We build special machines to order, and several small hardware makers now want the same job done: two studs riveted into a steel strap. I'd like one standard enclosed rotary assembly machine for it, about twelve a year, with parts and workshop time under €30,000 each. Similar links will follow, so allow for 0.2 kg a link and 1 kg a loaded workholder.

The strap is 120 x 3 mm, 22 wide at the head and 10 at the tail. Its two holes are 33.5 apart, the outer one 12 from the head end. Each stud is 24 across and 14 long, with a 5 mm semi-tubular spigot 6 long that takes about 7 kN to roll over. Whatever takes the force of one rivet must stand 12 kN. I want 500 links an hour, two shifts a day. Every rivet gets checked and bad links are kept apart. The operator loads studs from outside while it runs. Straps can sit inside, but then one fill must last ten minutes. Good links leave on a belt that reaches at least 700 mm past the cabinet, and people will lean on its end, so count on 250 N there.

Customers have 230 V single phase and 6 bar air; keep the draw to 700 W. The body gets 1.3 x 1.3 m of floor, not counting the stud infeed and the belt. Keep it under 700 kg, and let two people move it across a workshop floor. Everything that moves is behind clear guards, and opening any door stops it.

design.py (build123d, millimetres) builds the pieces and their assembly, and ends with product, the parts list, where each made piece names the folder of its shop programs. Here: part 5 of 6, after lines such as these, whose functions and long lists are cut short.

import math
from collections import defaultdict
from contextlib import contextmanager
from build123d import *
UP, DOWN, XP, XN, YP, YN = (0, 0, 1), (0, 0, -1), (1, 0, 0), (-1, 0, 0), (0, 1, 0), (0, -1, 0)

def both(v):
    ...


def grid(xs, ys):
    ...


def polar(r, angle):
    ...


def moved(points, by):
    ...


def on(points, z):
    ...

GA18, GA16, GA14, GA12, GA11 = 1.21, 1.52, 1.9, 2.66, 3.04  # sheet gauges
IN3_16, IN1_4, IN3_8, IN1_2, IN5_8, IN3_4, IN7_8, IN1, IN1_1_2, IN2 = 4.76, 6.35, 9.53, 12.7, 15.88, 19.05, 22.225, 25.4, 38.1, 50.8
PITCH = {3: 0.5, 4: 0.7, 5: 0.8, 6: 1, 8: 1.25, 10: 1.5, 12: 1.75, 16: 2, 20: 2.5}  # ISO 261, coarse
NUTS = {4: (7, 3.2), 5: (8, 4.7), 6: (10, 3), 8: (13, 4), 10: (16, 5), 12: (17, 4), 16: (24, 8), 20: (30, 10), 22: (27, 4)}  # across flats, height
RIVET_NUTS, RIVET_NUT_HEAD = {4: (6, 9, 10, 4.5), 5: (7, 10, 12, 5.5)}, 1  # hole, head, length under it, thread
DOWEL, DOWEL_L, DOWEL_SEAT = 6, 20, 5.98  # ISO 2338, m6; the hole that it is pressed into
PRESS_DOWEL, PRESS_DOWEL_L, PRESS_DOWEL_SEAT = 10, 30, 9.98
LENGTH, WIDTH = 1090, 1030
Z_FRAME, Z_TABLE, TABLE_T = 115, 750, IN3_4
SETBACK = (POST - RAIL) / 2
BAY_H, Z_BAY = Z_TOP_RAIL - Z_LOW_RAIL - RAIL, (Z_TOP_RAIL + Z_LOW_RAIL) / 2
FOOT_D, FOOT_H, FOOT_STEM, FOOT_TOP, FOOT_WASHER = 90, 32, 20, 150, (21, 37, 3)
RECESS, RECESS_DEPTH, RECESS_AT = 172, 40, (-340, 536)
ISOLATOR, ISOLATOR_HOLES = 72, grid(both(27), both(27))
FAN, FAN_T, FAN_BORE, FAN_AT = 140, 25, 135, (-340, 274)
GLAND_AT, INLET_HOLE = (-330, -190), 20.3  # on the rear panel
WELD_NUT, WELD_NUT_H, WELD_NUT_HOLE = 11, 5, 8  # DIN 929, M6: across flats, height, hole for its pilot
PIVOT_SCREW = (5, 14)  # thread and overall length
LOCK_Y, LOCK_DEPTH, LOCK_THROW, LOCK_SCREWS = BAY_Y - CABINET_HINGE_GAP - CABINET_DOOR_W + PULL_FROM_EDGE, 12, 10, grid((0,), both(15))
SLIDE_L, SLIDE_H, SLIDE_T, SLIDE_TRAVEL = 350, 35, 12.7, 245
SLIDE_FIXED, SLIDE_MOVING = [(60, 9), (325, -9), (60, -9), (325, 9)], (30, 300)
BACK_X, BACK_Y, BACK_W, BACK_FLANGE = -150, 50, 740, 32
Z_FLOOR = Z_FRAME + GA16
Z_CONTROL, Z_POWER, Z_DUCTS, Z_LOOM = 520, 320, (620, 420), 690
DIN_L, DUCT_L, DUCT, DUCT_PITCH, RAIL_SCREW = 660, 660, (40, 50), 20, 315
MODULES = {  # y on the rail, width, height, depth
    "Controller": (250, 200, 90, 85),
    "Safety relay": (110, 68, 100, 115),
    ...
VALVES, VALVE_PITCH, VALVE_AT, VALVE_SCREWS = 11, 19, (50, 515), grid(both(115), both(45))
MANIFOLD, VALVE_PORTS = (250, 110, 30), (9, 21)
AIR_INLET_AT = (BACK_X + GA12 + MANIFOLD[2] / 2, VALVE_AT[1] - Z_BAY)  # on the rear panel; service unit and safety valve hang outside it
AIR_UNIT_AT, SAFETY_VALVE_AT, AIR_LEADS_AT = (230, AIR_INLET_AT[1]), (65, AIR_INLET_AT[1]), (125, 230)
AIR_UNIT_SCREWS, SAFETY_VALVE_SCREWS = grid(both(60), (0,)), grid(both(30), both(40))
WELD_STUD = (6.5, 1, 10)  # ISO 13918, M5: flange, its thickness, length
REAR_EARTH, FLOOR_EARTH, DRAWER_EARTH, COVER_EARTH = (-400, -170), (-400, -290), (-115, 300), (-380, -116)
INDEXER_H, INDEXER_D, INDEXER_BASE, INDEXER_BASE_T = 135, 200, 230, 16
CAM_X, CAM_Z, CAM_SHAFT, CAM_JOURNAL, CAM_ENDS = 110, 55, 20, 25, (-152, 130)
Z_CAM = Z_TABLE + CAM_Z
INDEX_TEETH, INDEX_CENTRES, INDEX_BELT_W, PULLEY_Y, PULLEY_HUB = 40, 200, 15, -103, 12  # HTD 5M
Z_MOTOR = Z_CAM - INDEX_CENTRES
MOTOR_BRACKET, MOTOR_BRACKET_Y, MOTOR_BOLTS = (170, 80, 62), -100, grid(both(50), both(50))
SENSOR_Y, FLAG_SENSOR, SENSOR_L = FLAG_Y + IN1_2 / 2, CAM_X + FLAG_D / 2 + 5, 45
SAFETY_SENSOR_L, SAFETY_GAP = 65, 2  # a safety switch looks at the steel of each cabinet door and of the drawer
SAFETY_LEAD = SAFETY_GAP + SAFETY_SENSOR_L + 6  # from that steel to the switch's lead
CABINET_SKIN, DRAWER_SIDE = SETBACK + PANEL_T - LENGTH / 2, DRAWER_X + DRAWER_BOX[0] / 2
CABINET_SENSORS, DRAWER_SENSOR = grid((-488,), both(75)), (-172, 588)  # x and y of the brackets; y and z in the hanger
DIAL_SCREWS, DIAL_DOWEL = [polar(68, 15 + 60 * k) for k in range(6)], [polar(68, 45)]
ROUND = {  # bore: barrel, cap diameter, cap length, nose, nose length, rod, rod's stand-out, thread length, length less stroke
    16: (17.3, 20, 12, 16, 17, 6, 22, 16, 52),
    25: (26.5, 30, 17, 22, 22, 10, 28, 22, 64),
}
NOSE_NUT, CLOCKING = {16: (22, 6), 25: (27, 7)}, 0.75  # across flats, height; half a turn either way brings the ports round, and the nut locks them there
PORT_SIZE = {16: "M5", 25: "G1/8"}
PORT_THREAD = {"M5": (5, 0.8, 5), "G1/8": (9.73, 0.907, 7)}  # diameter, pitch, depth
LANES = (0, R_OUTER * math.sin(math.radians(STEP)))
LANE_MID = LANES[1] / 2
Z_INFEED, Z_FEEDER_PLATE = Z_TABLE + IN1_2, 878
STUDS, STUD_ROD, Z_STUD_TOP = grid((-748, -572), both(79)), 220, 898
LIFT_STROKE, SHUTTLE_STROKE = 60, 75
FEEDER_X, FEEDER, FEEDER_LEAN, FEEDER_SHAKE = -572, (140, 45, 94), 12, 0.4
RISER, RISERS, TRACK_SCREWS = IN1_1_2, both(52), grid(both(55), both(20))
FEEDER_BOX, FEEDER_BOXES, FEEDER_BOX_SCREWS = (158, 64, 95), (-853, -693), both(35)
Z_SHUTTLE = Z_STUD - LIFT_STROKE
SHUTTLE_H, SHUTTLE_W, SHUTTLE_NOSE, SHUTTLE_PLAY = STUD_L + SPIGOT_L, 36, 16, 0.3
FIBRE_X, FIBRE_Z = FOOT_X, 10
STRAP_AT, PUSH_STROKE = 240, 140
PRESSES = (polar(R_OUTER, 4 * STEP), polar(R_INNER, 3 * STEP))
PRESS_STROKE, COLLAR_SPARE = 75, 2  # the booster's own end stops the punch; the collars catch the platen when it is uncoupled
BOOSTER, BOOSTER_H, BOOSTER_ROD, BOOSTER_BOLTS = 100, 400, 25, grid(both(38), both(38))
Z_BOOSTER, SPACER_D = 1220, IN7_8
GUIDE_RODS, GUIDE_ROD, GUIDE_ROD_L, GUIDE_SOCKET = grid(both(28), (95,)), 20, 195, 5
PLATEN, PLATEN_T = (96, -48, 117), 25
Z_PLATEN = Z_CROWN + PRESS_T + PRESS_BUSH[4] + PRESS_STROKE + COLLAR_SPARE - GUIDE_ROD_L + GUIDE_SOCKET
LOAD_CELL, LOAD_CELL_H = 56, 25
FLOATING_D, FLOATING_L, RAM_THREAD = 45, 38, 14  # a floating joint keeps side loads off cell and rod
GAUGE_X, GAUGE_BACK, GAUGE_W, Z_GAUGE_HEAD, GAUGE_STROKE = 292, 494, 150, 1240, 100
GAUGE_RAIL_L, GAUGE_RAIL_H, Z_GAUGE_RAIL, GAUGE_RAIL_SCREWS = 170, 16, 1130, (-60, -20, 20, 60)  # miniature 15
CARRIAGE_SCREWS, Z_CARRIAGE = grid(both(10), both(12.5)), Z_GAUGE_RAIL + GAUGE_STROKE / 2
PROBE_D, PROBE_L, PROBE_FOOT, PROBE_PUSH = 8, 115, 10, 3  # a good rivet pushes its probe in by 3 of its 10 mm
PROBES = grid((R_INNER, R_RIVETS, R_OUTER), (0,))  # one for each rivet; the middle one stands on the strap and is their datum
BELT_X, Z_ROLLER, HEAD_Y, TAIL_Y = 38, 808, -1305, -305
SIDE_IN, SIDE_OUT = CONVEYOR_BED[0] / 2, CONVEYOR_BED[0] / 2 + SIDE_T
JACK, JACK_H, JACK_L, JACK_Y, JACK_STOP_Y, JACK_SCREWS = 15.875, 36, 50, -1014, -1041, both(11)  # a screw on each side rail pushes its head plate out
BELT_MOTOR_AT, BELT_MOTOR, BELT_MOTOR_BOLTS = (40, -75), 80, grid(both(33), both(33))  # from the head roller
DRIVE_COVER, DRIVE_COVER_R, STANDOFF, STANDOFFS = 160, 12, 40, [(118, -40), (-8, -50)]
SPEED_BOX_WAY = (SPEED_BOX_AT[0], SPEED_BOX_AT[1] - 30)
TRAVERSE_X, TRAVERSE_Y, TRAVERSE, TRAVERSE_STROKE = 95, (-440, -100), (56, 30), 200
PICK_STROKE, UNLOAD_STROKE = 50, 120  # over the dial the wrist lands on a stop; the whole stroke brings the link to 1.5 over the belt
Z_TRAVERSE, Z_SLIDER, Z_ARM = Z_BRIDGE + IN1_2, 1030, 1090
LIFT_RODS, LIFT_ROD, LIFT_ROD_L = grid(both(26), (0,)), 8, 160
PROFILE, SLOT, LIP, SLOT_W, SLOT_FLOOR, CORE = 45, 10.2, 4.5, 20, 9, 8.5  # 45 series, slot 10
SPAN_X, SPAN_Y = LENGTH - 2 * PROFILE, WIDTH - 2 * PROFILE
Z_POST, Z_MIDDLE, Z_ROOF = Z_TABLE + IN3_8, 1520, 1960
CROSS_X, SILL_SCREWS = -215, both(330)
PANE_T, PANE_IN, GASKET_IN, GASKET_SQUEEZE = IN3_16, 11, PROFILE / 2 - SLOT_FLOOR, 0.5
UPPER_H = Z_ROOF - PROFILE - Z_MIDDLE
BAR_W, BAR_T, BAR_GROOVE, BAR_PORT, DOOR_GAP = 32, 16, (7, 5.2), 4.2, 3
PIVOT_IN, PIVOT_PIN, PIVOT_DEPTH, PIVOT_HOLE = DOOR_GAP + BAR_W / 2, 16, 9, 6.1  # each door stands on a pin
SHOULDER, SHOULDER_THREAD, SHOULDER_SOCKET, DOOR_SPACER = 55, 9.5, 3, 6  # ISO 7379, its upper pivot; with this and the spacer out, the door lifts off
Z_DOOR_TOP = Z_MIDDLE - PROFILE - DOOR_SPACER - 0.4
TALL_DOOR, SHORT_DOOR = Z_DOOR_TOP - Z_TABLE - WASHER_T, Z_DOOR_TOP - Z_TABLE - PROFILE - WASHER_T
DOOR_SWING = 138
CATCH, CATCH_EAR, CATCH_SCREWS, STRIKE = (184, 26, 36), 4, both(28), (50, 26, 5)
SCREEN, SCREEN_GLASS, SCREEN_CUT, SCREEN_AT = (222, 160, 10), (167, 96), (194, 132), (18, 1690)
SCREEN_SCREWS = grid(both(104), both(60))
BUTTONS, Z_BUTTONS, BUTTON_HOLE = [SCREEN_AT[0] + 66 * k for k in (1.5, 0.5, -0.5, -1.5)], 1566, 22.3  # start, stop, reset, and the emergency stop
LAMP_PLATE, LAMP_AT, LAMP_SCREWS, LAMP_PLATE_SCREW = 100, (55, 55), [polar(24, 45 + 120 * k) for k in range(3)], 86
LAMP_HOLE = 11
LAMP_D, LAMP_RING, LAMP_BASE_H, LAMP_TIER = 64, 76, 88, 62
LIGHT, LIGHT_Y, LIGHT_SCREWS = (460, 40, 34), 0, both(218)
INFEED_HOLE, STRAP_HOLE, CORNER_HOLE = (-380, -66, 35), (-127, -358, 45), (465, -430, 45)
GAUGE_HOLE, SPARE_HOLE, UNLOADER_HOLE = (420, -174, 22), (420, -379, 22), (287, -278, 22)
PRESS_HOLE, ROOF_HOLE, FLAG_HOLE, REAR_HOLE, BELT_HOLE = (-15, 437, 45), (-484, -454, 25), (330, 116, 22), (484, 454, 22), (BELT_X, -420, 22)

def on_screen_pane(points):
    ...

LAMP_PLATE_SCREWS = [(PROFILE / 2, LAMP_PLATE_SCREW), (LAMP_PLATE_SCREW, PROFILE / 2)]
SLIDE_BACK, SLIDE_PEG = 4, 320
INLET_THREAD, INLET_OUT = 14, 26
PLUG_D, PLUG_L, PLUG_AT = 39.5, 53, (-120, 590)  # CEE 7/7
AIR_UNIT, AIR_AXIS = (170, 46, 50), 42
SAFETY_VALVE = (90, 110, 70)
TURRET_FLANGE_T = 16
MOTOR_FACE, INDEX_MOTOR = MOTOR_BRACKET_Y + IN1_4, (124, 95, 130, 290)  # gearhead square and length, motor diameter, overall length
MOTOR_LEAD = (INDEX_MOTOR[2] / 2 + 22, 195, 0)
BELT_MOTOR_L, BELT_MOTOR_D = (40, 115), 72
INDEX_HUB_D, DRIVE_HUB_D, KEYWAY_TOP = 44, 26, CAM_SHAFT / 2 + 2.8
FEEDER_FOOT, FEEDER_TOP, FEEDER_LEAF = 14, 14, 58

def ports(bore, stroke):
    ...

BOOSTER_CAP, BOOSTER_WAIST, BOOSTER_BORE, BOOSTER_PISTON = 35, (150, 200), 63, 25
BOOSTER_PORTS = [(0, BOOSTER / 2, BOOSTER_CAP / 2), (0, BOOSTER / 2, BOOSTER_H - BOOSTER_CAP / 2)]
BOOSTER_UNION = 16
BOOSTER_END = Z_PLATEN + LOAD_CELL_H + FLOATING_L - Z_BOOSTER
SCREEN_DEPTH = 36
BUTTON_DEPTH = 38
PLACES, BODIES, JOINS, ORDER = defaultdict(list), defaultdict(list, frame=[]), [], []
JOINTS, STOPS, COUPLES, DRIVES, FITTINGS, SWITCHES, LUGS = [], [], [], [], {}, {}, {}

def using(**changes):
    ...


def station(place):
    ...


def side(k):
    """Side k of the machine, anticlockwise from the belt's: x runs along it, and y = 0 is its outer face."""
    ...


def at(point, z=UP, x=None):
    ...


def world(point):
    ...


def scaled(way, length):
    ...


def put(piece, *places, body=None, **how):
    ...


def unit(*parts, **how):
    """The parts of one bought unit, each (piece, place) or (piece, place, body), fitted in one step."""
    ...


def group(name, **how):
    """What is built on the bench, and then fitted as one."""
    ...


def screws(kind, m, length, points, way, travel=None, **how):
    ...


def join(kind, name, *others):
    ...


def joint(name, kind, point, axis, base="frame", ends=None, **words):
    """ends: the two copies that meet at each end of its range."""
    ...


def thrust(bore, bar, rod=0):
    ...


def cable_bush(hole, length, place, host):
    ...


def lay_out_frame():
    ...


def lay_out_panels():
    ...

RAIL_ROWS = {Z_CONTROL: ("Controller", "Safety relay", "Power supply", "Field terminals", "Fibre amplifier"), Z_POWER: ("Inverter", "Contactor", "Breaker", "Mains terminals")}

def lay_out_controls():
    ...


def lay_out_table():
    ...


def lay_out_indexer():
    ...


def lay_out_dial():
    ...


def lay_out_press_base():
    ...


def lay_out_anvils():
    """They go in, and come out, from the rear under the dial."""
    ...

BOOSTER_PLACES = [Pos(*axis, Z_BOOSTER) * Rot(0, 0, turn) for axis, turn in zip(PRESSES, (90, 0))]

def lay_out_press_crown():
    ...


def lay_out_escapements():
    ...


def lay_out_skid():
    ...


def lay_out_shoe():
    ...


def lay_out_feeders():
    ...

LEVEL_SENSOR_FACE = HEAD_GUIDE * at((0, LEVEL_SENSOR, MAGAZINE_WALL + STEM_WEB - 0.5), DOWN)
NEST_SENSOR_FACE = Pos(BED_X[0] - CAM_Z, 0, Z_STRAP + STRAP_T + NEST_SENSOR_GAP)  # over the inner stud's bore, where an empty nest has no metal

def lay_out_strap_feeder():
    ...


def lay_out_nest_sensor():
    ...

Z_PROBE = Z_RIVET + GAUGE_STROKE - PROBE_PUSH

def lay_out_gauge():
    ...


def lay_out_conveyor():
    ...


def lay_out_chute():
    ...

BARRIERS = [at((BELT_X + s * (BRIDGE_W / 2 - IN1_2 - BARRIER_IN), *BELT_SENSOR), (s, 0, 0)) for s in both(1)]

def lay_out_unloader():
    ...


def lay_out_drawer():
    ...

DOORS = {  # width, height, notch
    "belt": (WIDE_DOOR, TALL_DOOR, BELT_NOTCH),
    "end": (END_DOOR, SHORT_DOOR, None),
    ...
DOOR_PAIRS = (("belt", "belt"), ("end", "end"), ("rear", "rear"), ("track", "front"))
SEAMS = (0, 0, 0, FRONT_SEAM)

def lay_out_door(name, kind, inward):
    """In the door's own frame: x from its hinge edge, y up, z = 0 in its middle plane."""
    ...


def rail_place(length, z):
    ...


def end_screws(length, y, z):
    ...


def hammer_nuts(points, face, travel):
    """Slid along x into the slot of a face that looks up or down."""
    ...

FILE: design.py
def middle_rail(k):
    length, under = SPAN_Y if k % 2 else SPAN_X, Z_MIDDLE - PROFILE
    put("Middle rail short" if k % 2 else "Middle rail long", rail_place(length, under + PROFILE / 2), way=YN if k != 2 else UP)
    points = [(SEAMS[k] + x, PROFILE / 2, under) for x in CATCH_SCREWS]
    hammer_nuts(points, DOWN, length / 2 + 100)
    catch = put("Guard catch", Pos(SEAMS[k], PROFILE / 2, under), way=DOWN)
    screws("Button", 6, 16, [(x, y, z - CATCH_EAR) for x, y, z in points], DOWN)
    end_screws(length, PROFILE / 2, under + PROFILE / 2)
    return catch


def lay_out_doors():
    """The rails go in first, and then each door by itself."""
    catches, drop = {}, Z_ROOF - Z_MIDDLE + 100
    for k in (1, 3):
        with side(k), group(f"middle rail {k}", travel=drop):
            catches[k] = middle_rail(k)
    with group("cross rail", travel=drop):
        under = Z_MIDDLE - PROFILE
        with station(Pos(CROSS_X, 0) * Rot(0, 0, 90)):
            put("Guard rail short", at((-SPAN_Y / 2, 0, under + PROFILE / 2), XP, UP))
            points = [(LIGHT_Y + x, 0, under) for x in LIGHT_SCREWS]
            hammer_nuts(points, DOWN, SPAN_Y / 2)
            put("Work light", Pos(LIGHT_Y, 0, under), way=DOWN)
            screws("Button", 6, 16, [(x, y, z - CATCH_EAR) for x, y, z in points], DOWN)
            end_screws(SPAN_Y, 0, under + PROFILE / 2)
        for k in (0, 2):
            with group(f"middle rail {k}", way=XP, travel=SPAN_X / 2 + CROSS_X + 60), side(k):
                catches[k] = middle_rail(k)

    for k, pair in enumerate(DOOR_PAIRS):
        length = SPAN_Y if k % 2 else SPAN_X
        with side(k):
            if DOORS[pair[0]][1] == SHORT_DOOR:
                put("Sill short" if k % 2 else "Sill long", rail_place(length, Z_TABLE + PROFILE / 2), way=YN)
                screws("Cap", 6, 45, [(x, PROFILE / 2, Z_TABLE + PROFILE / 2 + SLOT_FLOOR) for x in SILL_SCREWS], UP)
            for s, kind in zip(both(1), pair):
                name, foot = f"guard door {2 * k + 1 + (s > 0)}", Z_DOOR_TOP - DOORS[kind][1]
                pivot = (s * (length / 2 - PIVOT_IN), BAR_T / 2)
                with using(body=name), station(at((s * (length / 2 - DOOR_GAP), BAR_T / 2, foot), (0, s, 0), (-s, 0, 0))):
                    strike = lay_out_door(name, kind, (0, 0, s))
                joint(name, "hinge", (*pivot, foot + 300), (0, 0, s), range=[0, DOOR_SWING], holds_by="hand")  # the magnet of its safety switch holds it shut
                STOPS.append({"joint": name, "at": 0, "between": [strike, catches[k]]})


def lay_out_upper_tier():
    for k in range(4):
        size = "short" if k % 2 else "long"
        with side(k), group(f"upper pane {k}", travel=Z_ROOF - Z_MIDDLE + 50), station(at((0, PROFILE / 2, Z_MIDDLE + UPPER_H / 2), YN)):
            put("Screen pane" if k == 3 else f"Upper pane {size}", Pos(0, 0, -PANE_T / 2))
            put(f"Pane gasket {size}", Location(), in_place="wound")  # a strip, pushed on round the pane's edge
            if k == 3:
                with station(Pos(*on_screen_pane([SCREEN_AT])[0], PANE_T / 2)):
                    unit(("Screen case", Location()), ("Screen glass", Location()))
                    screws("Button", 4, 10, on(SCREEN_SCREWS, -PANE_T), DOWN)
                for piece, point in zip(("Push button",) * 3 + ("Emergency stop",), on_screen_pane(grid(BUTTONS, (Z_BUTTONS,)))):
                    put(piece, Pos(*point, PANE_T / 2), travel=60)
                    put("Panel nut M22", at((*point, -PANE_T / 2), DOWN), way=DOWN, travel=60)

    z = Z_ROOF - PROFILE / 2
    with group("roof", travel=80):
        pane = put("Roof pane", Pos(0, 0, z - PANE_T / 2))
        for k in range(4):
            length, size = (SPAN_Y, "short") if k % 2 else (SPAN_X, "long")
            with side(k):
                join("clamp", put(f"Roof gasket {size}", Pos(0, PROFILE, z), way=YN), pane)
                with group(f"roof rail {k}", way=YN):
                    put(f"Guard rail {size}", rail_place(length, z))
                    if k in (0, 3):
                        s = 1 if k else -1
                        put("Hammer nut", Pos(s * (length / 2 + PROFILE - LAMP_PLATE_SCREW), PROFILE / 2, Z_ROOF - LIP), way=(s, 0, 0))
                    end_screws(length, PROFILE / 2, z)
    with station(Pos(-LENGTH / 2, -WIDTH / 2, Z_ROOF)):
        with group("stack light"):
            cable_bush(LAMP_HOLE, IN1_4, Pos(*LAMP_AT), put("Lamp plate", Location()))
            seat = Pos(*LAMP_AT, IN1_4)
            tiers = [(f"Lamp {colour}", seat * Pos(0, 0, LAMP_BASE_H + n * LAMP_TIER)) for n, colour in enumerate(("green", "yellow", "red", "cap"))]
            unit(("Lamp base", seat), *tiers)
            screws("Countersunk", 4, 12, on(moved(LAMP_SCREWS, LAMP_AT), 0), DOWN)
        screws("Countersunk", 6, 16, on(LAMP_PLATE_SCREWS, IN1_4), UP)


# ================================================================ cables and tubes
# They are tied to posts, plates and ducts at every 150 mm; the ties are left out
CABLES = []
MAINS, LEAD, AIR, EARTH = "dark grey rubber", "light grey rubber", "#d2e1f0 plastic", "#8cb428 plastic"
BEND, TUBE, BIG_TUBE, SENSOR_LEAD, SHEATHED = 3.6, 4, 8, 3, 5  # a bend's radius in diameters
X_TERMINALS = [BACK_X - x for x in (14, 24, 34)]
Z_VALVE = VALVE_AT[1] + MANIFOLD[1] / 2 + 8
taken = defaultdict(int)


def run(d, points, body="frame"):
    """Places and directions along straight runs with round corners."""
    points = [Vector(point) for point in points]
    ways = [(b - a).normalized() for a, b in zip(points, points[1:])]
    marks = [(points[0], ways[0])]
    for corner, before, after in zip(points[1:], ways, ways[1:]):
        back = BEND * d * math.tan(math.radians(before.get_angle(after)) / 2)
        marks += [(corner - before * back, before), (corner + after * back, after)]
    marks.append((points[-1], ways[-1]))
    return [[body, [round(v, 2) for v in point], [round(v, 4) for v in way]] for point, way in marks]


def cable(d, finish, *points, moving=()):
    """moving: the runs, each (body, points), that come first; a free loop lies between one run and the next."""
    CABLES.append({"d": d, "finish": finish, "through": [mark for body, part in (*moving, ("frame", points)) for mark in run(d, part, body)]})


def next_free(what):
    taken[what] += 1
    return taken[what] - 1


def through(hole, z):
    """Down from the height z through a free place of a hole in the table, to a free level of the loom."""
    n = next_free(hole)
    x, y = moved([polar(hole[2] / 9 * math.sqrt(n + 0.5), 137.5 * n)], hole)[0]
    return [(x, y, z), (x, y, loom())]


def loom():
    return Z_LOOM - 12 + 4 * (next_free("loom") % 7)


def top_of(module):
    row = next(z for z, names in RAIL_ROWS.items() if module in names)
    return row + MODULES[module][2] / 2


def foot_of(module):
    return top_of(module) - MODULES[module][2]


TERMINAL_SLOTS = {
    "Field terminals": range(-230, -80, DUCT_PITCH),
    "Fibre amplifier": (-250,),
    "Controller": range(210, 340, DUCT_PITCH),
    "Safety relay": (130, 90, 110),
}


def to_module(points, module):
    """Goes on from the loom, down through the upper duct, to a free terminal."""
    slots, (x, _, z) = TERMINAL_SLOTS[module], points[-1]
    row, slot = divmod(next_free(module), len(slots))
    end, y = X_TERMINALS[::-1][row], slots[slot]
    return [*points, *([(x, y, z)] if module != "Field terminals" and abs(y - points[-1][1]) > 30 else []), (end, y, z), (end, y, top_of(module))]


def to_valve(points, valve, port):
    (x, y, z), end = points[-1], (BACK_X + GA12 + VALVE_PORTS[port], VALVE_AT[0] + VALVE_PITCH * (valve - VALVES // 2))
    return [*points, *([(x, end[1], z)] if abs(y - end[1]) > 30 else []), (*end, z), (*end, Z_VALVE)]


def leaving(place, start, way, length):
    return [tuple((place * Pos(*start) * Pos(*scaled(way, v))).position) for v in (0, length)]


def from_fitting(name, port, length):
    return leaving(FITTINGS[name][port], (0, 0, 0), XP, length)


def from_switches(name, body="frame"):
    """The front reed switch is wired to the rear one, and one lead leaves there."""
    front, rear = SWITCHES[name]
    ends = [(front * Pos(0, 1, -8)).position, (rear * Pos(0, 1, 8)).position]
    CABLES.append({"d": 2, "finish": LEAD, "through": run(2, ends, body)})
    return leaving(rear, (0, 3, 0), YP, 30)


def lay_out_panel_wires():
    low, high = Z_DUCTS[1], Z_DUCTS[0]
    for n, (z, *ends) in enumerate((
        (low, ("Mains terminals", -250), ("Breaker", -170)),
        (low, ("Mains terminals", -230), ("Breaker", -130)),
        (low, ("Mains terminals", -210), ("Breaker", -90)),
        (low, ("Breaker", -150), ("Inverter", 150)),
        (low, ("Breaker", -70), ("Contactor", -10)),
        (low, ("Breaker", -110), ("Power supply", 30)),
        (low, ("Contactor", 10), ("Contactor", 50)),
        (low, ("Contactor", 70), ("Inverter", 210)),  # the brake
        (low, ("Safety relay", 110), ("Contactor", 10)),
        (low, ("Safety relay", 130), ("Contactor", 70)),
        (low, ("Controller", 230), ("Inverter", 190)),
        (low, ("Power supply", 50), ("Safety relay", 90)),
        (low, ("Safety relay", 90), ("Controller", 170)),  # the relay's state
        (low, ("Safety relay", 110), ("Inverter", 170)),  # safe torque off
        (low, ("Safety relay", 130), ("Contactor", 50)),  # back from the mirror contacts
        (low, ("Safety relay", 110), ("Controller", 210)),  # 24 V for the valves' outputs
        (high, ("Power supply", 30), ("Controller", 170)),
        (high, ("Power supply", 10), ("Field terminals", -30)),
        (high, ("Fibre amplifier", -250), ("Field terminals", -70)),
        (high, ("Controller", 190), ("Field terminals", -50)),
    )):
        x, level = X_TERMINALS[n % 3], z + 5 * (n // 3 % 3 - 1)
        (first, second), (a, b) = [top_of(name) if top_of(name) < z else foot_of(name) for name, _ in ends], [y for _, y in ends]
        cable(4, MAINS, (x, a, first), (x, a, level), (x, b, level), (x, b, second))

def lay_out_earth():
    """One wire from the earth terminals to each stud, except that the backplate's goes to the motor bracket; those of the doors have a free loop at the hinge, and the service cover's lets it be set down."""
    y, foot, floor = MODULES["Mains terminals"][0], foot_of("Mains terminals"), Z_FLOOR + 6
    terminals = iter(grid(X_TERMINALS, [y + v for v in (-18, -9, 9, 18)]))

    def home(z):
        end = next(terminals)
        return [(*end, z), (*end, foot)]

    for name in ("cabinet door 2", "cabinet door 1"):
        lx, ly, lz = LUGS[name]
        on_door = [LUGS[name], (lx, ly, lz - 25), (lx + 30, ly, lz - 25), (lx + 30, ly, lz - 60)]
        cable(3, EARTH, (-485, ly, 190), (-485, ly, floor), *home(floor), moving=[(name, on_door)])
    for name, z in (("frame", 268), ("switch panel", 256), ("supply", 262)):
        cable(3, EARTH, LUGS[name], (*LUGS[name][:2], z), *home(z))
    (tx, ty, tz), back, bracket = (LUGS[name] for name in ("table", "backplate", "motor bracket"))
    cable(3, EARTH, (tx, ty, tz), (tx + 15, ty, tz), (tx + 15, ty, 274), *home(274))
    cable(3, EARTH, LUGS["floor"], (FLOOR_EARTH[0] + 60, *LUGS["floor"][1:]), *home(LUGS["floor"][2]))
    for name, z, way in (
        ("rear panel", 190, [(REAR_EARTH[0], -200)]),
        ("drawer panel", 208, [(DRAWER_EARTH[0], -400), (-200, -360)]),
        ("service cover", 196, [(300, COVER_EARTH[0]), (300, 100), (400, 100), (400, -350), (-200, -350)]),
    ):
        cable(3, EARTH, LUGS[name], (*LUGS[name][:2], z), *on(way, z), *home(z))
    cable(3, EARTH, back, (*back[:2], 400), (*bracket[:2], 400), bracket)


def lay_out_power():
    x, z = X_TERMINALS[1], Z_BAY + GLAND_AT[1]
    switch_y, switch_z, terminals = -440, RECESS_AT[1] - 30, MODULES["Mains terminals"][0]
    put("Mains plug", at((*PLUG_AT, PLUG_D / 2), XN))
    lying = [(x0, PLUG_AT[1], PLUG_D / 2) for x0 in (PLUG_AT[0] - PLUG_L, GLAND_AT[0])]
    cable(9, MAINS, *lying, (GLAND_AT[0], PLUG_AT[1], z), (GLAND_AT[0], switch_y, z), (GLAND_AT[0], switch_y, switch_z))
    cable(9, MAINS, (-350, switch_y, switch_z), (-350, switch_y, 245), (x, terminals, 245), (x, terminals, foot_of("Mains terminals")))
    box, y = (CAM_X + MOTOR_LEAD[0], MOTOR_FACE + MOTOR_LEAD[1], Z_MOTOR), MODULES["Inverter"][0]
    cable(9, MAINS, (-200, y, foot_of("Inverter")), (-200, y, 180), (-270, y, 180), (-270, 445, 180), (box[0], 445, 180), (box[0], 445, Z_MOTOR), box)
    cable(SHEATHED, LEAD, (FAN_AT[0] + FAN / 2, -498, FAN_AT[1]), (-240, -498, FAN_AT[1]), (-240, -498, 465), (x, -220, 465), (x, -220, foot_of("Field terminals")))

    end, z = FEEDER_BOXES[1] + FEEDER_BOX[0] / 2 - 4, Z_FEEDER_PLATE + IN7_8
    up, down = through(INFEED_HOLE, 785)
    cable(6, MAINS, (x, 50, foot_of("Contactor")), (x, 50, 200), (*down[:2], 200), up, (-452, -60, 785), (-452, LANE_MID, 785), (-405, LANE_MID, 785), (-405, LANE_MID, z + 25), (end, LANE_MID, z + 25))
    cable(6, MAINS, (end - FEEDER_BOX[0] + 8, LANE_MID, z + 25), (FEEDER_BOXES[0] + FEEDER_BOX[0] / 2 - 4, LANE_MID, z + 25))
    for s in both(1):
        y = LANE_MID + 15 * s
        cable(4, MAINS, (end, y, z + 80), (FEEDER_X, y, z + 80), (FEEDER_X, LANE_MID + s * (LANE_MID - FEEDER[1] / 2), z + 80))

    (hx, hy, _), y, z = BELT_HOLE, HEAD_Y + SPEED_BOX_WAY[0], Z_ROLLER + SPEED_BOX_WAY[1]
    cable(6, MAINS, (x, 70, foot_of("Contactor")), (x, 70, 170), (x, -370, 170), (-90, -445, 170), (-90, -445, 590), (-90, -482, 640), (hx, -482, 640), (hx, hy, 640), (hx, hy, 775), (hx, y + 4, 775), (hx, y + 4, z), (BELT_X - SIDE_OUT, y + 4, z))
    cable(5, MAINS, (BELT_X - SIDE_OUT, y - 4, z), (BELT_X, y - 4, z), (BELT_X, HEAD_Y + BELT_MOTOR_AT[0] + BELT_MOTOR_D / 2 - 1, z))
    cable(SENSOR_LEAD, LEAD, (BELT_X - SIDE_OUT, y, z + 6), (hx + 7, y, z + 6), (hx + 7, y, 775), (hx + 7, hy, 775), (hx + 7, hy, 650), (hx + 7, -462, 650), (-230, -462, 650), *to_module([(-230, -400, loom())], "Field terminals"))

    y, z, (way_x, way_z) = WIDTH / 2 - SETBACK + AIR_AXIS, VALVE_AT[1], moved([AIR_LEADS_AT], (0, Z_BAY))[0]
    inlet, (outlet, supply) = (AIR_INLET_AT[0], VALVE_AT[0] + MANIFOLD[0] / 2 + 14, z), [SAFETY_VALVE_AT[0] + v for v in both(SAFETY_VALVE[0] / 2)]
    cable(10, AIR, (AIR_UNIT_AT[0] - AIR_UNIT[0] / 2, y, z), (supply, y, z))
    cable(10, AIR, (outlet, y, z), (outlet - 40, y, z), (outlet - 82, y + 42, z), (inlet[0], y + 42, z), inlet)
    for d, (x0, z0), x, module in (
        (SHEATHED, (SAFETY_VALVE_AT[0], SAFETY_VALVE[1] / 2), way_x - 3, "Safety relay"),
        (SENSOR_LEAD, (AIR_UNIT_AT[0] - 58, AIR_UNIT[1] / 2 + 30), way_x + 3, "Controller"),
    ):
        cable(d, LEAD, *to_module([(x0, y, z + z0), (x0, y, way_z), (x, y, way_z), (x, 450, way_z), (x, 380, loom())], module))
    cable(6, LEAD, *to_module([(inlet[0], inlet[1] - 14, 480), (inlet[0], 205, 480), (-70, 205, 480), (-70, 205, loom())], "Controller"))


def lay_out_station_cables():
    def tubes(name, valve, hole, z, lead=None):
        for port in (0, 1):
            points = from_fitting(name, port, 25)
            if z:
                points[1] = (*points[1][:2], z + 5 * port)
            points += lead(points[-1], port) if lead else []
            cable(TUBE, AIR, *to_valve(points + through(hole, points[-1][2]), valve, port))

    def sensor(points, hole, module, d=SENSOR_LEAD, **loops):
        cable(d, LEAD, *to_module(points + through(hole, points[-1][2]), module), **loops)

    for k, lane in enumerate(LANES, 1):
        (start, _), z = from_fitting(f"lifter {k}", 0, 1), Z_LOOM + 8
        cable(TUBE, AIR, *to_valve([start, (*start[:2], z)], 3 + 2 * k, 0))
        start, turn = from_fitting(f"lifter {k}", 1, (70, 30)[k - 1])
        cable(TUBE, AIR, *to_valve([start, turn, (*turn[:2], Z_LOOM)], 3 + 2 * k, 1))
        start, turn = from_switches(f"lifter {k}")
        cable(SENSOR_LEAD, LEAD, *to_module([start, turn, (*turn[:2], Z_LOOM + 14), (turn[0], -60, Z_LOOM + 14)], "Field terminals"))
        tubes(f"shuttle {k}", 2 + 2 * k, INFEED_HOLE, 792, lambda p, port: [(p[0] - 18 * (1 - port), INFEED_HOLE[1] - 8, p[2])])
        start, turn = from_switches(f"shuttle {k}")
        sensor([start, turn, (*turn[:2], 805), (turn[0], -75, 805)], INFEED_HOLE, "Field terminals")
        s, z = 2 * k - 3, Z_SHUTTLE + FIBRE_Z
        tail = lane + s * (SHUTTLE_W / 2 + 24.5)
        round_the_back = [(-440, tail + 14, z), (-440, tail + 14, 810), (-440, -60, 810)] if s > 0 else []
        sensor([(FIBRE_X, tail, z), (FIBRE_X, tail + 14 * s, z), *round_the_back], INFEED_HOLE, "Fibre amplifier", 2.2)

    for port in (0, 1):
        start, _ = from_fitting("pusher", port, 1)
        points = [start, (*start[:2], 780 + 5 * port), *through(STRAP_HOLE, 780 + 5 * port)]
        cable(TUBE, AIR, *to_valve(points + [(-90 + 5 * port, -280, points[-1][2])], 0, port))
    start, turn = from_switches("pusher")
    sensors = (BARRIERS[0], *[Rot(0, 0, STRAP_AT) * face for face in (LEVEL_SENSOR_FACE, NEST_SENSOR_FACE)])
    barrier, level, nest = (leaving(face, (0, 0, SENSOR_L + 6), UP, length) for face, length in zip(sensors, (16, 30, 25)))
    level += on(moved([polar(70, STRAP_AT + 90)], level[-1]), level[-1][2])
    for points in ([start, turn, (*turn[:2], 795)], barrier, level, nest):
        points += through(STRAP_HOLE, points[-1][2])
        cable(SENSOR_LEAD, LEAD, *to_module(points + [(-215, -345, points[-1][2])], "Field terminals"))

    sensor([(FLAG_SENSOR + SENSOR_L + 6, SENSOR_Y, Z_CAM)], FLAG_HOLE, "Controller")
    tubes("gauge", 8, FLAG_HOLE, None)
    sensor(from_switches("gauge"), FLAG_HOLE, "Controller")
    top = Z_PROBE + PROBE_L
    for x, y in PROBES:
        sensor([(x, 100, top - GAUGE_STROKE / 2), (x, 100, 980)], FLAG_HOLE, "Controller", moving=[("gauge", [(x, y, top), (x, y, top + 5)])])

    for k, (place, (x, y)) in enumerate(zip(BOOSTER_PLACES, PRESSES)):
        for port, (px, py, pz) in enumerate(BOOSTER_PORTS):
            points = leaving(place, (px + 8, py + BOOSTER_UNION / 2, pz), XP, (210, 75)[k])
            points += [(points[-1][0], PRESS_HOLE[1], points[-1][2])] * k
            cable(BIG_TUBE, AIR, *to_valve(points + through(PRESS_HOLE, points[-1][2]), 9 + k, port))
        z = Z_BOOSTER + BOOSTER_CAP + 60
        sensor([(x, y + BOOSTER_BORE / 2 + 5, z), (x, 400, z)], PRESS_HOLE, "Controller")
        z = Z_PLATEN + 10
        loop = [(f"press {k + 1}", [(x, y + LOAD_CELL / 2 + 10, z), (x, y + PLATEN[2] + 5, z)])]
        sensor([(x - 45, 430, z - PRESS_STROKE / 2), (x - 45, 430, 850)], PRESS_HOLE, "Controller", moving=loop)

    tubes("traverse", 3, UNLOADER_HOLE, None)
    sensor([(TRAVERSE_X + TRAVERSE[0] / 2 - 1, -270, Z_TRAVERSE + 8), (180, -270, Z_TRAVERSE + 8)], UNLOADER_HOLE, "Controller")
    sensor(leaving(BARRIERS[1], (0, 0, SENSOR_L + 6), UP, 30), UNLOADER_HOLE, "Controller")

    def carried(points, body="traverse"):
        """From the slider a free loop hangs to a place beside the middle of its travel."""
        _, y, z = points[-1]
        anchor = (235, y - TRAVERSE_STROKE / 2, z)
        return [anchor, *through(UNLOADER_HOLE, z)], [(body, points)]

    for port in (0, 1):
        points, loops = carried(from_fitting("lift", port, 100))
        cable(TUBE, AIR, *to_valve(points, 1, port), moving=loops)
        points, loops = carried(from_fitting("jaw", port, LIFT_ROD_L + 10 * port), "lift")
        cable(TUBE, AIR, *to_valve(points, 2, port), moving=loops)
    start, turn = from_switches("lift", "traverse")
    points, loops = carried([start, turn, (118, *turn[1:])])
    cable(SENSOR_LEAD, LEAD, *to_module(points, "Controller"), moving=loops)

    pane, z = PROFILE / 2 - LENGTH / 2 - PANE_T / 2, Z_MIDDLE - PROFILE - CATCH[2] / 2
    lamp = (LAMP_AT[0] - LENGTH / 2, LAMP_AT[1] - WIDTH / 2)
    cable(SHEATHED, LEAD, *to_module([(*lamp, Z_ROOF + IN1_4 + 50), (*lamp, 900), *through(ROOF_HOLE, 800)], "Field terminals"))
    sensor([(pane + SCREEN_DEPTH, *SCREEN_AT), (pane + SCREEN_DEPTH + 22, *SCREEN_AT)], ROOF_HOLE, "Field terminals", SHEATHED)
    for n, y in enumerate(BUTTONS):
        sensor([(pane + BUTTON_DEPTH, y, Z_BUTTONS), (pane + BUTTON_DEPTH + 22 - 3 * n, y, Z_BUTTONS)], ROOF_HOLE, "Safety relay" if n >= 2 else "Field terminals")
    sensor([(CROSS_X, LIGHT_Y - LIGHT[0] / 2 + 26, z - 8), (CROSS_X, ROOF_HOLE[1], z - 8)], ROOF_HOLE, "Field terminals", SHEATHED)
    for k, hole in ((1, REAR_HOLE), (0, ROOF_HOLE), (3, ROOF_HOLE), (2, REAR_HOLE)):
        with side(k):
            points = [world((SEAMS[k], BAR_T + STRIKE[2] + CATCH[1] + v, z)) for v in (0, 22)]
        sensor(points, hole, "Safety relay", SHEATHED)

    end, z, floor = X_TERMINALS[1], Z_FLOOR + CAM_Z, Z_FLOOR + 6
    for (_, y), slot in zip(CABINET_SENSORS, (90, 110)):  # along the floor, and up through the lower duct
        cable(SENSOR_LEAD, LEAD, (CABINET_SKIN + SAFETY_LEAD, y, z), (-430, y, z), (-430, y, floor), (end, slot, floor), (end, slot, foot_of("Safety relay")))
    x, (y, z) = DRAWER_SIDE + SAFETY_LEAD, DRAWER_SENSOR
    cable(SENSOR_LEAD, LEAD, *to_module([(x, y, z), (x + 22, y, z), (x + 22, y, loom())], "Safety relay"))


def lay_out_cables():
    lay_out_panel_wires()
    lay_out_earth()
    lay_out_power()
    lay_out_station_cables()


def lay_out():
    lay_out_frame()
    lay_out_panels()
    lay_out_controls()
    lay_out_table()
    lay_out_indexer()
    lay_out_chute()
    lay_out_press_base()
    lay_out_escapements()
    lay_out_skid()
    lay_out_strap_feeder()
    lay_out_dial()
    lay_out_shoe()
    lay_out_nest_sensor()
    lay_out_anvils()
    lay_out_press_crown()
    lay_out_feeders()
    lay_out_gauge()
    lay_out_conveyor()
    lay_out_unloader()
    lay_out_drawer()
    lay_out_doors()
    lay_out_upper_tier()
    lay_out_cables()


def copies(name, piece):
    return [place * piece for place in PLACES[name]]


# ================================================================ pieces
STEEL, SHEET, GALVANISED, STAINLESS, TOOL = "mild steel S235", "steel DC01", "galvanised steel DX51D", "stainless steel 304", "tool steel O1"
ALLOY, PROFILE_ALLOY, BEARING_STEEL = "aluminium 6061-T6", "aluminium 6063-T6", "bearing steel 100Cr6"
OCHRE, GREY, PALE, WHITE, GOLD = "#f0b860 paint", "#96909a paint", "#d8d2da paint", "white paint", "#96781e paint"
ZINC, BRIGHT, ANODISED, GROUND, CLEAR_SHEET = "zinc steel", "stainless steel", "aluminium", "ground steel", "clear"

MADE = {  # material, finish
    "Frame post": (STEEL, OCHRE),
    "Frame rail": (STEEL, OCHRE),
    "Frame end rail": (STEEL, OCHRE),
    "Frame door rail": (STEEL, OCHRE),
    "Mullion": (STEEL, OCHRE),
    "Table pad": (STEEL, OCHRE),
    "Foot plate": (STEEL, "#b4b4d2 paint"),
    "Cabinet floor": (SHEET, GREY),
    "Switch panel": (SHEET, GREY),
    "Switch recess": (SHEET, GREY),
    "Drawer panel": (SHEET, GREY),
    "Rear panel": (SHEET, GREY),
    "Service cover": (SHEET, GREY),
    "Cabinet door": (SHEET, GREY),
    "Lock bolt": (STAINLESS, BRIGHT),
    "Drawer front": (SHEET, PALE),
    "Drawer box": (SHEET, PALE),
    "Drawer hanger": (GALVANISED, ZINC),
    "Backplate": (GALVANISED, ZINC),
    "Table": (STEEL, "#40e0e0 paint"),
    "Motor bracket": (STEEL, GREY),
    "Upper pulley guard": (SHEET, WHITE),
    "Lower pulley guard": (SHEET, WHITE),
    "Flag cam": (STEEL, ZINC),
    "Sensor bracket": (STAINLESS, BRIGHT),
    "Dial": (ALLOY, ANODISED),
    "Nest": ("alloy steel 42CrMo4", "nickel"),
    "Press base": (STEEL, "nickel"),
    "Press crown": (STEEL, "nickel"),
    "Press column": ("steel C45", "nickel"),
    "Booster spacer": ("steel C45", "nickel"),
    "Stop collar": ("steel C45", "nickel"),
    "Platen": (STEEL, "nickel"),
    "Punch": (TOOL, GROUND),
    "Anvil": (TOOL, GROUND),
    "Anvil riser": ("steel C45", "nickel"),
    "Infeed plate": (ALLOY, ANODISED),
    "Lifter pin": ("stainless steel 303", BRIGHT),
    "Deck leg": (ALLOY, ANODISED),
    "Deck": (ALLOY, ANODISED),
    "Escapement block": (ALLOY, ANODISED),
    "Shuttle": ("acetal (POM)", "white plastic"),
    "Escapement cover": (ALLOY, ANODISED),
    "Curve core": (ALLOY, ANODISED),
    "Curve cheek": (ALLOY, ANODISED),
    "Curve cheek tapped": (ALLOY, ANODISED),
    "Curve guide": (ALLOY, ANODISED),
    "Shoe": (STAINLESS, BRIGHT),
    "Shoe arm": (STAINLESS, BRIGHT),
    "Shoe post": (ALLOY, ANODISED),
    "Skid": (STAINLESS, BRIGHT),
    "Skid post short": (ALLOY, ANODISED),
    "Skid post tall": (ALLOY, ANODISED),
    "Feeder plate": (ALLOY, ANODISED),
    "Feeder riser": (ALLOY, ANODISED),
    "Carrier": (ALLOY, ANODISED),
    "Track": (ALLOY, ANODISED),
    "Track lid": (ALLOY, ANODISED),
    "Strap base": (ALLOY, ANODISED),
    "Inner strut": (ALLOY, ANODISED),
    "Cylinder strut": (ALLOY, ANODISED),
    "Strap bed": (ALLOY, ANODISED),
    "Tail guide": (ALLOY, ANODISED),
    "Head guide": (ALLOY, ANODISED),
    "Tail stem": (ALLOY, ANODISED),
    "Head stem": (ALLOY, ANODISED),
    "Pusher blade": (STAINLESS, BRIGHT),
    "Gauge base": (ALLOY, ANODISED),
    "Gauge upright": (ALLOY, ANODISED),
    "Gauge gusset": (ALLOY, ANODISED),
    "Gauge head": (ALLOY, ANODISED),
    "Gauge slide": (ALLOY, ANODISED),
    "Gauge arm": (ALLOY, ANODISED),
    "Conveyor bed": (PROFILE_ALLOY, ANODISED),
    "Side rail": (ALLOY, ANODISED),
    "Tail plate": (ALLOY, ANODISED),
    "Head plate": (ALLOY, ANODISED),
    "Drive plate": (ALLOY, ANODISED),
    "Jack block": (STEEL, ZINC),
    "Jack stop": (STEEL, ZINC),
    "Head roller": ("steel C45", ZINC),
    "Tail roller": ("steel C45", ZINC),
    "Conveyor bracket outer": (STEEL, WHITE),
    "Conveyor bracket inner": (STEEL, ZINC),
    "Drive cover": (SHEET, WHITE),
    "Cover band": (SHEET, WHITE),
    "Reject chute": (STAINLESS, BRIGHT),
    "Bridge wall": (ALLOY, ANODISED),
    "Bridge top": (ALLOY, ANODISED),
    "Stop bar": (ALLOY, ANODISED),
    "Unloader column": (ALLOY, ANODISED),
    "Unloader arm": (ALLOY, ANODISED),
    "Wrist plate": (ALLOY, ANODISED),
    "Finger": (ALLOY, ANODISED),
    "Guard post": (PROFILE_ALLOY, ANODISED),
    "Post shoe": (ALLOY, ANODISED),
    "Guard rail long": (PROFILE_ALLOY, ANODISED),
    "Guard rail short": (PROFILE_ALLOY, ANODISED),
    "Middle rail long": (PROFILE_ALLOY, ANODISED),
    "Middle rail short": (PROFILE_ALLOY, ANODISED),
    "Sill long": (PROFILE_ALLOY, ANODISED),
    "Sill short": (PROFILE_ALLOY, ANODISED),
    "Tall hinge stile": (PROFILE_ALLOY, GOLD),
    "Short hinge stile": (PROFILE_ALLOY, GOLD),
    "Tall latch stile": (PROFILE_ALLOY, GOLD),
    "Short latch stile": (PROFILE_ALLOY, GOLD),
    "Belt latch stile": (PROFILE_ALLOY, GOLD),
    "Track latch stile": (PROFILE_ALLOY, GOLD),
    "Wide door rail": (PROFILE_ALLOY, GOLD),
    "End door rail": (PROFILE_ALLOY, GOLD),
    "Track door rail": (PROFILE_ALLOY, GOLD),
    "Front door rail": (PROFILE_ALLOY, GOLD),
    "Belt door foot": (PROFILE_ALLOY, GOLD),
    "Track door foot": (PROFILE_ALLOY, GOLD),
    "Belt notch upright": (PROFILE_ALLOY, GOLD),
    "Track notch upright": (PROFILE_ALLOY, GOLD),
    "Belt notch bar": (PROFILE_ALLOY, GOLD),
    "Track notch bar": (PROFILE_ALLOY, GOLD),
    "Belt door pane": ("PC", CLEAR_SHEET),
    "End door pane": ("PC", CLEAR_SHEET),
    "Rear door pane": ("PC", CLEAR_SHEET),
    "Track door pane": ("PC", CLEAR_SHEET),
    "Front door pane": ("PC", CLEAR_SHEET),
    "Upper pane long": ("PC", CLEAR_SHEET),
    "Upper pane short": ("PC", CLEAR_SHEET),
    "Screen pane": ("PC", CLEAR_SHEET),
    "Roof pane": ("PC", CLEAR_SHEET),
    "Lamp plate": (ALLOY, ANODISED),
}

FOOT = "levelling foot M20 x 110, base 90, 1000 kg"
CASTOR = "heavy swivel castor, top plate 68 x 80, 75 x 32 nylon, 250 kg"
SLIDE = "partial-extension ball slide 35 x 350 x 12.7 with hold-in detent, opens 245, 30 kg"
ISOLATOR_HANDLE = "lockable isolator handle 72 x 72, red on yellow, with detent"
CABINET_LOCK = "snap-in flush slide latch 38 x 132 with key lock and detent, for a bolt, 10 mm throw"
CABINET_FAN = "fan 140 x 25, 24 V 4 W"
INDEXER = "roller-gear cam indexing gearbox, 110 centres, 12 stops, hollow output, oil-filled"
BRAKE_MOTOR = "geared brake motor 230 V three-phase 0.37 kW, 15:1, 93 rpm"
GEARMOTOR = "geared induction motor 230 V 25 W, 25:1, with thermal cut-out"
AIR_OVER_OIL = "air-over-oil booster cylinder 63 x 75 with sequence valve, pilot-operated check valve and reed switches, 12 kN at 6 bar"
LINEAR_FEEDER = "linear feeder, electromagnetic vibratory actuator 230 V 25 W, half-wave, 50 Hz"
BALL_RAIL = "profile rail and carriage miniature 15, standard, 170 long, 4.61 kN"
RODLESS = "guided rodless air cylinder 20 x 200 with cushions and reed switches, 188 N at 6 bar"
PARALLEL_GRIPPER = "parallel gripper, air cylinder 12, jaws coupled by rack and pinion, 5 mm a jaw, 34 N at 6 bar"
TOUCH_SCREEN = "touch screen 7 inch, 24 V 7 W"
STACK_LIGHT = "three-tier LED stack light 24 V 5 W on a pole"


def bought(name, material, finish, grams, threads=None, **words):
    return {"bought": name, "material": material, "finish": finish, "grams": grams, **({"threads": threads} if threads else {}), **words}


def male(d, pitch, start, end):
    return [{"male": True, "d": d, "pitch": pitch, "from": [0, 0, start], "to": [0, 0, end]}]


def tapped(points, way, d, depth, pitch=None):
    return [{"male": False, "d": d, "pitch": pitch or PITCH[d], "from": list(p), "to": [a - depth * b for a, b in zip(p, way)]} for p in points]


def rod_ends(length, m):
    return tapped([(0, 0, 0)], DOWN, m, 3 * m) + tapped([(0, 0, length)], UP, m, 3 * m)


def cylinder_name(bore, stroke):
    return f"round air cylinder {bore} x {stroke}, ISO 6432, with two reed switches, {thrust(bore, 6)} N at 6 bar"


def cylinder_body(bore, stroke, grams):
    (nose, length), (port, pitch, depth) = ROUND[bore][3:5], PORT_THREAD[PORT_SIZE[bore]]
    return bought(cylinder_name(bore, stroke), "stainless steel 304 and aluminium", ANODISED, grams, male(nose, 1.5, 0, length) + tapped(ports(bore, stroke), YP, port, depth, pitch))


def cylinder_rod(bore, stroke, grams):
    rod, out, thread = ROUND[bore][5:8]
    return bought(cylinder_name(bore, stroke), "stainless steel 303", "chrome", grams, male(rod, {6: 1, 10: 1.25}[rod], out, out + thread))


def nose_nut(bore, grams):
    nose, (across, h) = ROUND[bore][3], NOSE_NUT[bore]
    return bought(f"cylinder nose nut M{nose} x 1.5, {across} across flats", STEEL, ZINC, grams, tapped([(0, 0, h)], UP, nose, h, 1.5))


def flow_control(size, grams):
    d, pitch, depth = PORT_THREAD[size]
    return bought(f"one-way flow control elbow {size} for 4 mm tube", "PBT-GF30", "light grey plastic", grams, male(d, pitch, 0, 1 - depth))


def rivet_nut(m, grams):
    _, _, length, thread = RIVET_NUTS[m]
    return bought(f"blind rivet nut M{m}, flat head, sheet 0.5-3, steel", STEEL, ZINC, grams, tapped([(0, 0, thread - length)], UP, m, thread))


def rubber_bush(hole, grams):
    return bought(f"push-in rubber bush for a hole of {hole} mm", "rubber EPDM", "black rubber", grams)


def feeder_controller(finish):
    return bought("vibratory feeder controller 230 V 1 A", "aluminium 6063-T6", finish, 650, tapped([(x, 0, 0) for x in FEEDER_BOX_SCREWS], DOWN, 5, 10))


BOUGHT = {
    "Nest screw": {"bought": "ISO10642 M5x16", "finish": "#7896dc paint"},
    "Jack screw": {"bought": f"ISO4017 M6x{JACK_L}", "finish": ZINC},
    "Pivot screw": bought("socket pivot screw M6 with pilot 5 x 9", STEEL, "blackened steel", 6, male(6, 1, 0, -PIVOT_SCREW[0])),
    "Shoulder screw": bought("shoulder screw 6 x 55, M5, ISO 7379, 12.9", "alloy steel 42CrMo4", "blackened steel", 16, male(5, 0.8, -SHOULDER, -SHOULDER - SHOULDER_THREAD)),
    "Security screw": bought("tamper-resistant countersunk screw M4 x 12, pin hexagon, with thread-locking patch", STAINLESS, BRIGHT, 1.3, male(4, 0.7, -2.5, -12)),
    "Nut M4": {"bought": "ISO4032 M4"},
    "Nut M5": {"bought": "ISO4032 M5"},
    "Thin nut M6": {"bought": "ISO4035 M6"},
    "Thin nut M8": {"bought": "ISO4035 M8"},
    "Thin nut M10": {"bought": "ISO4035 M10x1.25"},
    "Thin nut M16": {"bought": "ISO4035 M16"},
    "Thin nut M20": {"bought": "ISO4035 M20"},
    "Thin nut M20x1.5": {"bought": "ISO4035 M20x1.5"},
    "Nose nut M16": nose_nut(16, 10),
    "Nose nut M22": nose_nut(25, 14),
    "Sensor nut M12": bought("sensor lock nut M12 x 1", "brass C360", "nickel", 4, tapped([(0, 0, 0)], DOWN, 12, NUTS[12][1], 1)),
    "Panel nut M22": bought("panel nut M22 x 1.5", "brass C360", "nickel", 7, tapped([(0, 0, 0)], DOWN, 22, NUTS[22][1], 1.5)),
    "Washer M5": {"bought": "ISO7089 M5"},
    "Washer M6": {"bought": "ISO7089 M6"},
    "Washer M8": {"bought": "ISO7089 M8"},
    "Washer M12": {"bought": "ISO7089 M12", "finish": ZINC},
    "Washer M20": {"bought": "ISO7089 M20", "finish": ZINC},
    "Nylon washer M6": {"bought": "NYLON M6"},
    "Door spacer": bought("spacer sleeve 6.4 x 12 x 6, nylon", "PA6", "white plastic", 0.6),
    "Dowel": {"bought": f"ISO2338 {DOWEL}x{DOWEL_L}"},
    "Press dowel": {"bought": f"ISO2338 {PRESS_DOWEL}x{PRESS_DOWEL_L}"},
    "Pivot pin": {"bought": f"ISO2338 {DOWEL}x{PIVOT_PIN}"},
    "Levelling stud": {"bought": f"ROD M16x{STUD_ROD}", "finish": ZINC},
    "Weld nut": bought("hexagon weld nut M6, DIN 929, plain steel", STEEL, "steel", 2.5, tapped([(0, 0, WELD_NUT_H)], UP, 6, WELD_NUT_H)),
    "Rivet nut M4": rivet_nut(4, 1.4),
    "Rivet nut M5": rivet_nut(5, 2),
    "Weld stud": bought("weld stud M5 x 10, ISO 13918 PT, steel 4.8, copper plated", STEEL, "copper", 1.4, male(5, 0.8, 2, WELD_STUD[2])),
    "Anvil shim": bought("laminated peel shim 50 x 1 with two holes, in layers of 0.05", STAINLESS, BRIGHT, 15),
    "Ram shim": bought("laminated peel shim 43 x 1 with two holes, in layers of 0.05", STAINLESS, BRIGHT, 11),
    "Hammer nut": bought("hammer nut for profile 45, slot 10, M6, steel", STEEL, ZINC, 8, tapped([(0, 0, 2.5)], UP, 6, 8.5)),
    "Standoff": bought("hexagon spacer M4 x 40, male and female, brass", "brass C360", "brass", 14, male(4, 0.7, 0, -8) + tapped([(0, 0, STANDOFF)], UP, 4, 9)),
    "Parallel key": bought("parallel key DIN6885 A 6 x 6 x 20, steel C45", "steel C45", "steel", 5),
    "Foot pad": bought(FOOT, "PA6-GF30", "white plastic", 170),
    "Foot stem": bought(FOOT, STEEL, ZINC, 300, male(FOOT_STEM, 2.5, FOOT_H + 9, FOOT_TOP)),
    "Castor plate": bought(CASTOR, STEEL, ZINC, 190),
    "Castor fork": bought(CASTOR, STEEL, ZINC, 330),
    "Castor wheel": bought(CASTOR, "PA6", "grey plastic", 150),
    "Flush pull": bought("snap-in flush pull 38 x 132", "ABS", "#9cc0ee plastic", 20),
    "Lock case": bought(CABINET_LOCK, "PA6-GF30", "#9cc0ee plastic", 50),
    "Lock slider": bought(CABINET_LOCK, "zinc", "#9cc0ee paint", 55, tapped(on(LOCK_SCREWS, LOCK_DEPTH), UP, 4, 8)),
    "Magnetic catch": bought("double magnetic catch 90 x 20, 8 kg", "PA6", "white plastic", 45),
    "Slide channel": bought(SLIDE, STEEL, ZINC, 200, tapped(on(SLIDE_FIXED, 0), DOWN, 4, SLIDE_BACK)),
    "Slide runner": bought(SLIDE, STEEL, ZINC, 150, tapped([(x, 0, SLIDE_T) for x in SLIDE_MOVING], UP, 4, 8)),
    "Isolator plate": bought(ISOLATOR_HANDLE, "PA6", "#e6d21e plastic", 45),
    "Isolator knob": bought(ISOLATOR_HANDLE, "PA6", "#d21414 plastic", 35),
    "Isolator body": bought("two-pole load switch 230 V 25 A with shrouded terminals and an earth terminal", "PA6", "dark grey plastic", 160, tapped(on(ISOLATOR_HOLES, 0), DOWN, 4, 10)),
    "Fan frame": bought(CABINET_FAN, "PBT-GF30", "black plastic", 130),
    "Fan rotor": bought(CABINET_FAN, "PBT-GF30", "#b4501e plastic", 60),
    "Fan guard": bought("finger guard for a 140 mm fan", "ABS", "black plastic", 30),
    "Edge trim": bought("edge trim for sheet to 3 mm, 470 long", "rubber EPDM", "black rubber", 15),
    "Earth lug": bought("earth ring lug M5 for 2.5 mm2", "copper", "tin", 1.5),
    "Serrated washer": bought("serrated lock washer 5.3 x 10 x 0.6, for earthing", "spring steel", ZINC, 0.3),
    "Mains plug": bought("earthed mains plug 230 V 16 A, moulded on its cord 3 x 1.5", "PVC", "black plastic", 45),
    "Mains gland": bought("cable gland M20 x 1.5 with strain relief, for 6 to 12 mm", "PA6", "black plastic", 12, male(20, 1.5, 0, -INLET_THREAD)),
    "Bulkhead union": bought("push-in bulkhead union M20 x 1.5 for 10 mm tube", "brass C360", "nickel", 55, male(20, 1.5, 0, -INLET_THREAD)),
    "Mounting rail": bought("mounting rail EN 60715 35 x 7.5, 660 long", STEEL, ZINC, 220),
    "Wiring duct": bought("slotted wiring duct 40 x 50, 660 long", "PVC", "grey plastic", 150),
    "Duct lid": bought("lid for wiring duct 40, 660 long", "PVC", "grey plastic", 60),
    "Controller": bought("programmable controller 24 V 20 W, 48 inputs, 32 outputs, 8 analogue inputs, rail clip", "PC-ABS V0", "dark grey plastic", 900),
    "Safety relay": bought("two-channel safety relay 24 V with monitored manual reset, feedback loop, six safety outputs and a signal contact, rail clip", "PA6 V0", "yellow plastic", 450),
    "Power supply": bought("enclosed power supply 230 V to 24 V 10 A, rail clip", "aluminium 5052-H32", ANODISED, 1000),
    "Field terminals": bought("strip of 44 three-level sensor terminals 24 V with 2 A fuses, rail clip", "PA6 V0", "grey plastic", 600),
    "Fibre amplifier": bought("two-channel fibre-optic amplifier 24 V 1.5 W with light source and switching outputs, rail clip", "PC-ABS V0", "black plastic", 70),
    "Inverter": bought("inverter 230 V 0.4 kW 2.5 A with two-channel safe torque off and brake relay, rail clip", "PC-ABS V0", "dark grey plastic", 900),
    "Contactor": bought("four-pole contactor 230 V 9 A, coil 24 V, with mirror contact, rail clip", "PA6 V0", "light grey plastic", 400),
    "Breaker": bought("two-pole circuit breaker 230 V 6 A, rail clip", "PA6 V0", "white plastic", 220),
    "Mains terminals": bought("terminal blocks 4 mm2 with earth terminals, rail clip", "PA6 V0", "grey plastic", 120),
    "Valve island": bought("valve island, 11 solenoid valves 5/2, 24 V 1 W each, one on a pressure regulator plate", ALLOY, ANODISED, 2600, tapped(on(VALVE_SCREWS, 0), DOWN, 5, 12)),
    "Air unit": bought("air service unit G1/4: lockable valve, filter-regulator, pressure switch 24 V", "aluminium A380", "light grey paint", 1100, tapped(on(AIR_UNIT_SCREWS, 0), DOWN, 5, 12)),
    "Safety valve": bought("two-channel monitored safety exhaust valve G1/4 with soft start, 24 V 3 W, ISO 13849 category 4", "aluminium A380", "yellow paint", 1300, tapped(on(SAFETY_VALVE_SCREWS, 0), DOWN, 5, 12)),
    "Proximity switch": bought("inductive proximity switch M12 x 1, 24 V, 8 mm range", "brass C360", "nickel", 25, male(12, 1, 0, SENSOR_L)),
    "Strap sensor": bought("inductive proximity switch M12 x 1, flush, 24 V, 3 mm range", "brass C360", "nickel", 25, male(12, 1, 0, SENSOR_L)),
    "Light barrier": bought("through-beam sensor M12 x 1, 24 V", "brass C360", "nickel", 25, male(12, 1, 0, SENSOR_L)),
    "Safety sensor": bought("two-channel inductive safety switch M12 x 1, 24 V, for plain steel 0.5 to 4 mm away", "brass C360", "nickel", 35, male(12, 1, 0, SAFETY_SENSOR_L)),
    "Fibre sensor": bought("diffuse fibre-optic sensor head M6 x 1", "stainless steel 303", BRIGHT, 5, male(6, 1, 0, 18)),
    "Indexer housing": bought(INDEXER, "cast iron", "grey paint", 18000),
    "Indexer turret": bought(INDEXER, "alloy steel 42CrMo4", GROUND, 7000, tapped(on(DIAL_SCREWS, INDEXER_H), UP, 8, TURRET_FLANGE_T)),
    "Indexer cam": bought(INDEXER, "case-hardening steel 16MnCr5", GROUND, 2200),
    "Turret bearing": bought(INDEXER, BEARING_STEEL, GROUND, 1150),
    "Turret seal": bought(INDEXER, "rubber NBR", "black rubber", 70),
    "Cam bearing": bought(INDEXER, BEARING_STEEL, GROUND, 150),
    "Cam seal": bought(INDEXER, "rubber NBR", "black rubber", 10),
    "Index motor": bought(BRAKE_MOTOR, "aluminium A380", "#5a6e8c paint", 10500, tapped([(x, 0, z) for x, z in MOTOR_BOLTS], YN, 8, 18)),
    "Index motor shaft": bought(BRAKE_MOTOR, "steel C45", GROUND, 210),
    "Motor pulley": bought("timing pulley HTD 5M, 40 teeth, 15 mm belt, bore 20, keyway", ALLOY, ANODISED, 180, tapped([(INDEX_HUB_D / 2, 0, PULLEY_HUB / 2)], XP, 5, INDEX_HUB_D / 2 - KEYWAY_TOP)),
    "Clutch pulley": bought("torque limiter 15 N m with timing pulley HTD 5M, 40 teeth, bore 20, keyway", "steel C45", "blackened steel", 700, tapped([(INDEX_HUB_D / 2, 0, PULLEY_HUB / 2)], XP, 5, INDEX_HUB_D / 2 - KEYWAY_TOP)),
    "Index belt": bought("timing belt round-tooth 5 mm, 15 wide, endless, 600 long, 120 teeth", "rubber", "black rubber", 30, flexible=True),
    "Booster": bought(AIR_OVER_OIL, "aluminium 6061-T6 and steel", ANODISED, 11000, tapped(on(BOOSTER_BOLTS, 0), DOWN, 10, 25)),
    "Booster rod": bought(AIR_OVER_OIL, "steel C45", "chrome", 1600, male(12, 1.75, BOOSTER_END, BOOSTER_END - RAM_THREAD)),
    "Floating joint": bought("floating joint M12 for a press ram, 20 kN in compression, 0.75 side play", "alloy steel 42CrMo4", "blackened steel", 350, male(12, 1.75, 0, -RAM_THREAD) + tapped([(0, 0, FLOATING_L)], UP, 12, RAM_THREAD + 3)),

    "Load cell": bought("compression load cell 20 kN, 24 V, 0 to 10 V output", "stainless steel 420", "#7896dc paint", 400, male(12, 1.75, 0, -20) + tapped([(0, 0, LOAD_CELL_H)], UP, 12, 17)),
    "Press bush": bought("flanged bronze bush with graphite plugs 20 x 26 x 40", "phosphor bronze", "brass", 80),
    "Press guide rod": bought("hardened and ground shaft 20 h6 x 195, tapped M8 at both ends", "hardened shaft steel", "chrome", 460, rod_ends(GUIDE_ROD_L, 8)),
    "Cylinder 16x120": cylinder_body(16, UNLOAD_STROKE, 105),
    "Piston rod 16x120": cylinder_rod(16, UNLOAD_STROKE, 48),
    "Cylinder 16x60": cylinder_body(16, LIFT_STROKE, 88),
    "Piston rod 16x60": cylinder_rod(16, LIFT_STROKE, 35),
    "Cylinder 16x75": cylinder_body(16, SHUTTLE_STROKE, 92),
    "Piston rod 16x75": cylinder_rod(16, SHUTTLE_STROKE, 38),
    "Cylinder 25x140": cylinder_body(25, PUSH_STROKE, 240),
    "Piston rod 25x140": cylinder_rod(25, PUSH_STROKE, 155),
    "Cylinder 25x100": cylinder_body(25, GAUGE_STROKE, 220),
    "Piston rod 25x100": cylinder_rod(25, GAUGE_STROKE, 130),
    "Flow control": flow_control("M5", 8),
    "Large flow control": flow_control("G1/8", 20),
    "Feeder base": bought(LINEAR_FEEDER, "cast iron", "#847c84 paint", 2600, tapped([(x, 0, 0) for x in RISERS], DOWN, 6, FEEDER_FOOT - 1)),
    "Feeder top": bought(LINEAR_FEEDER, ALLOY, "black paint", 350, tapped(on(TRACK_SCREWS, FEEDER[2]), UP, 5, 12)),
    "Feeder spring": bought(LINEAR_FEEDER, "glass-fibre laminate", "#14c814 plastic", 20),
    "Feeder controller outer": feeder_controller("#5ab4be paint"),
    "Feeder controller inner": feeder_controller("#50809b paint"),
    "Gauge rail": bought(BALL_RAIL, BEARING_STEEL, GROUND, 180),
    "Gauge carriage": bought(BALL_RAIL, BEARING_STEEL, GROUND, 59, tapped(on(CARRIAGE_SCREWS, GAUGE_RAIL_H), UP, 3, 4.5)),
    "Probe": bought("sprung displacement probe 8 mm with flat tip, 24 V, 10 mm range", "stainless steel 303", BRIGHT, 40),
    "Bearing inner ring": {"bought": "BEARING 6001"},
    "Bearing outer ring": {"bought": "BEARING 6001"},
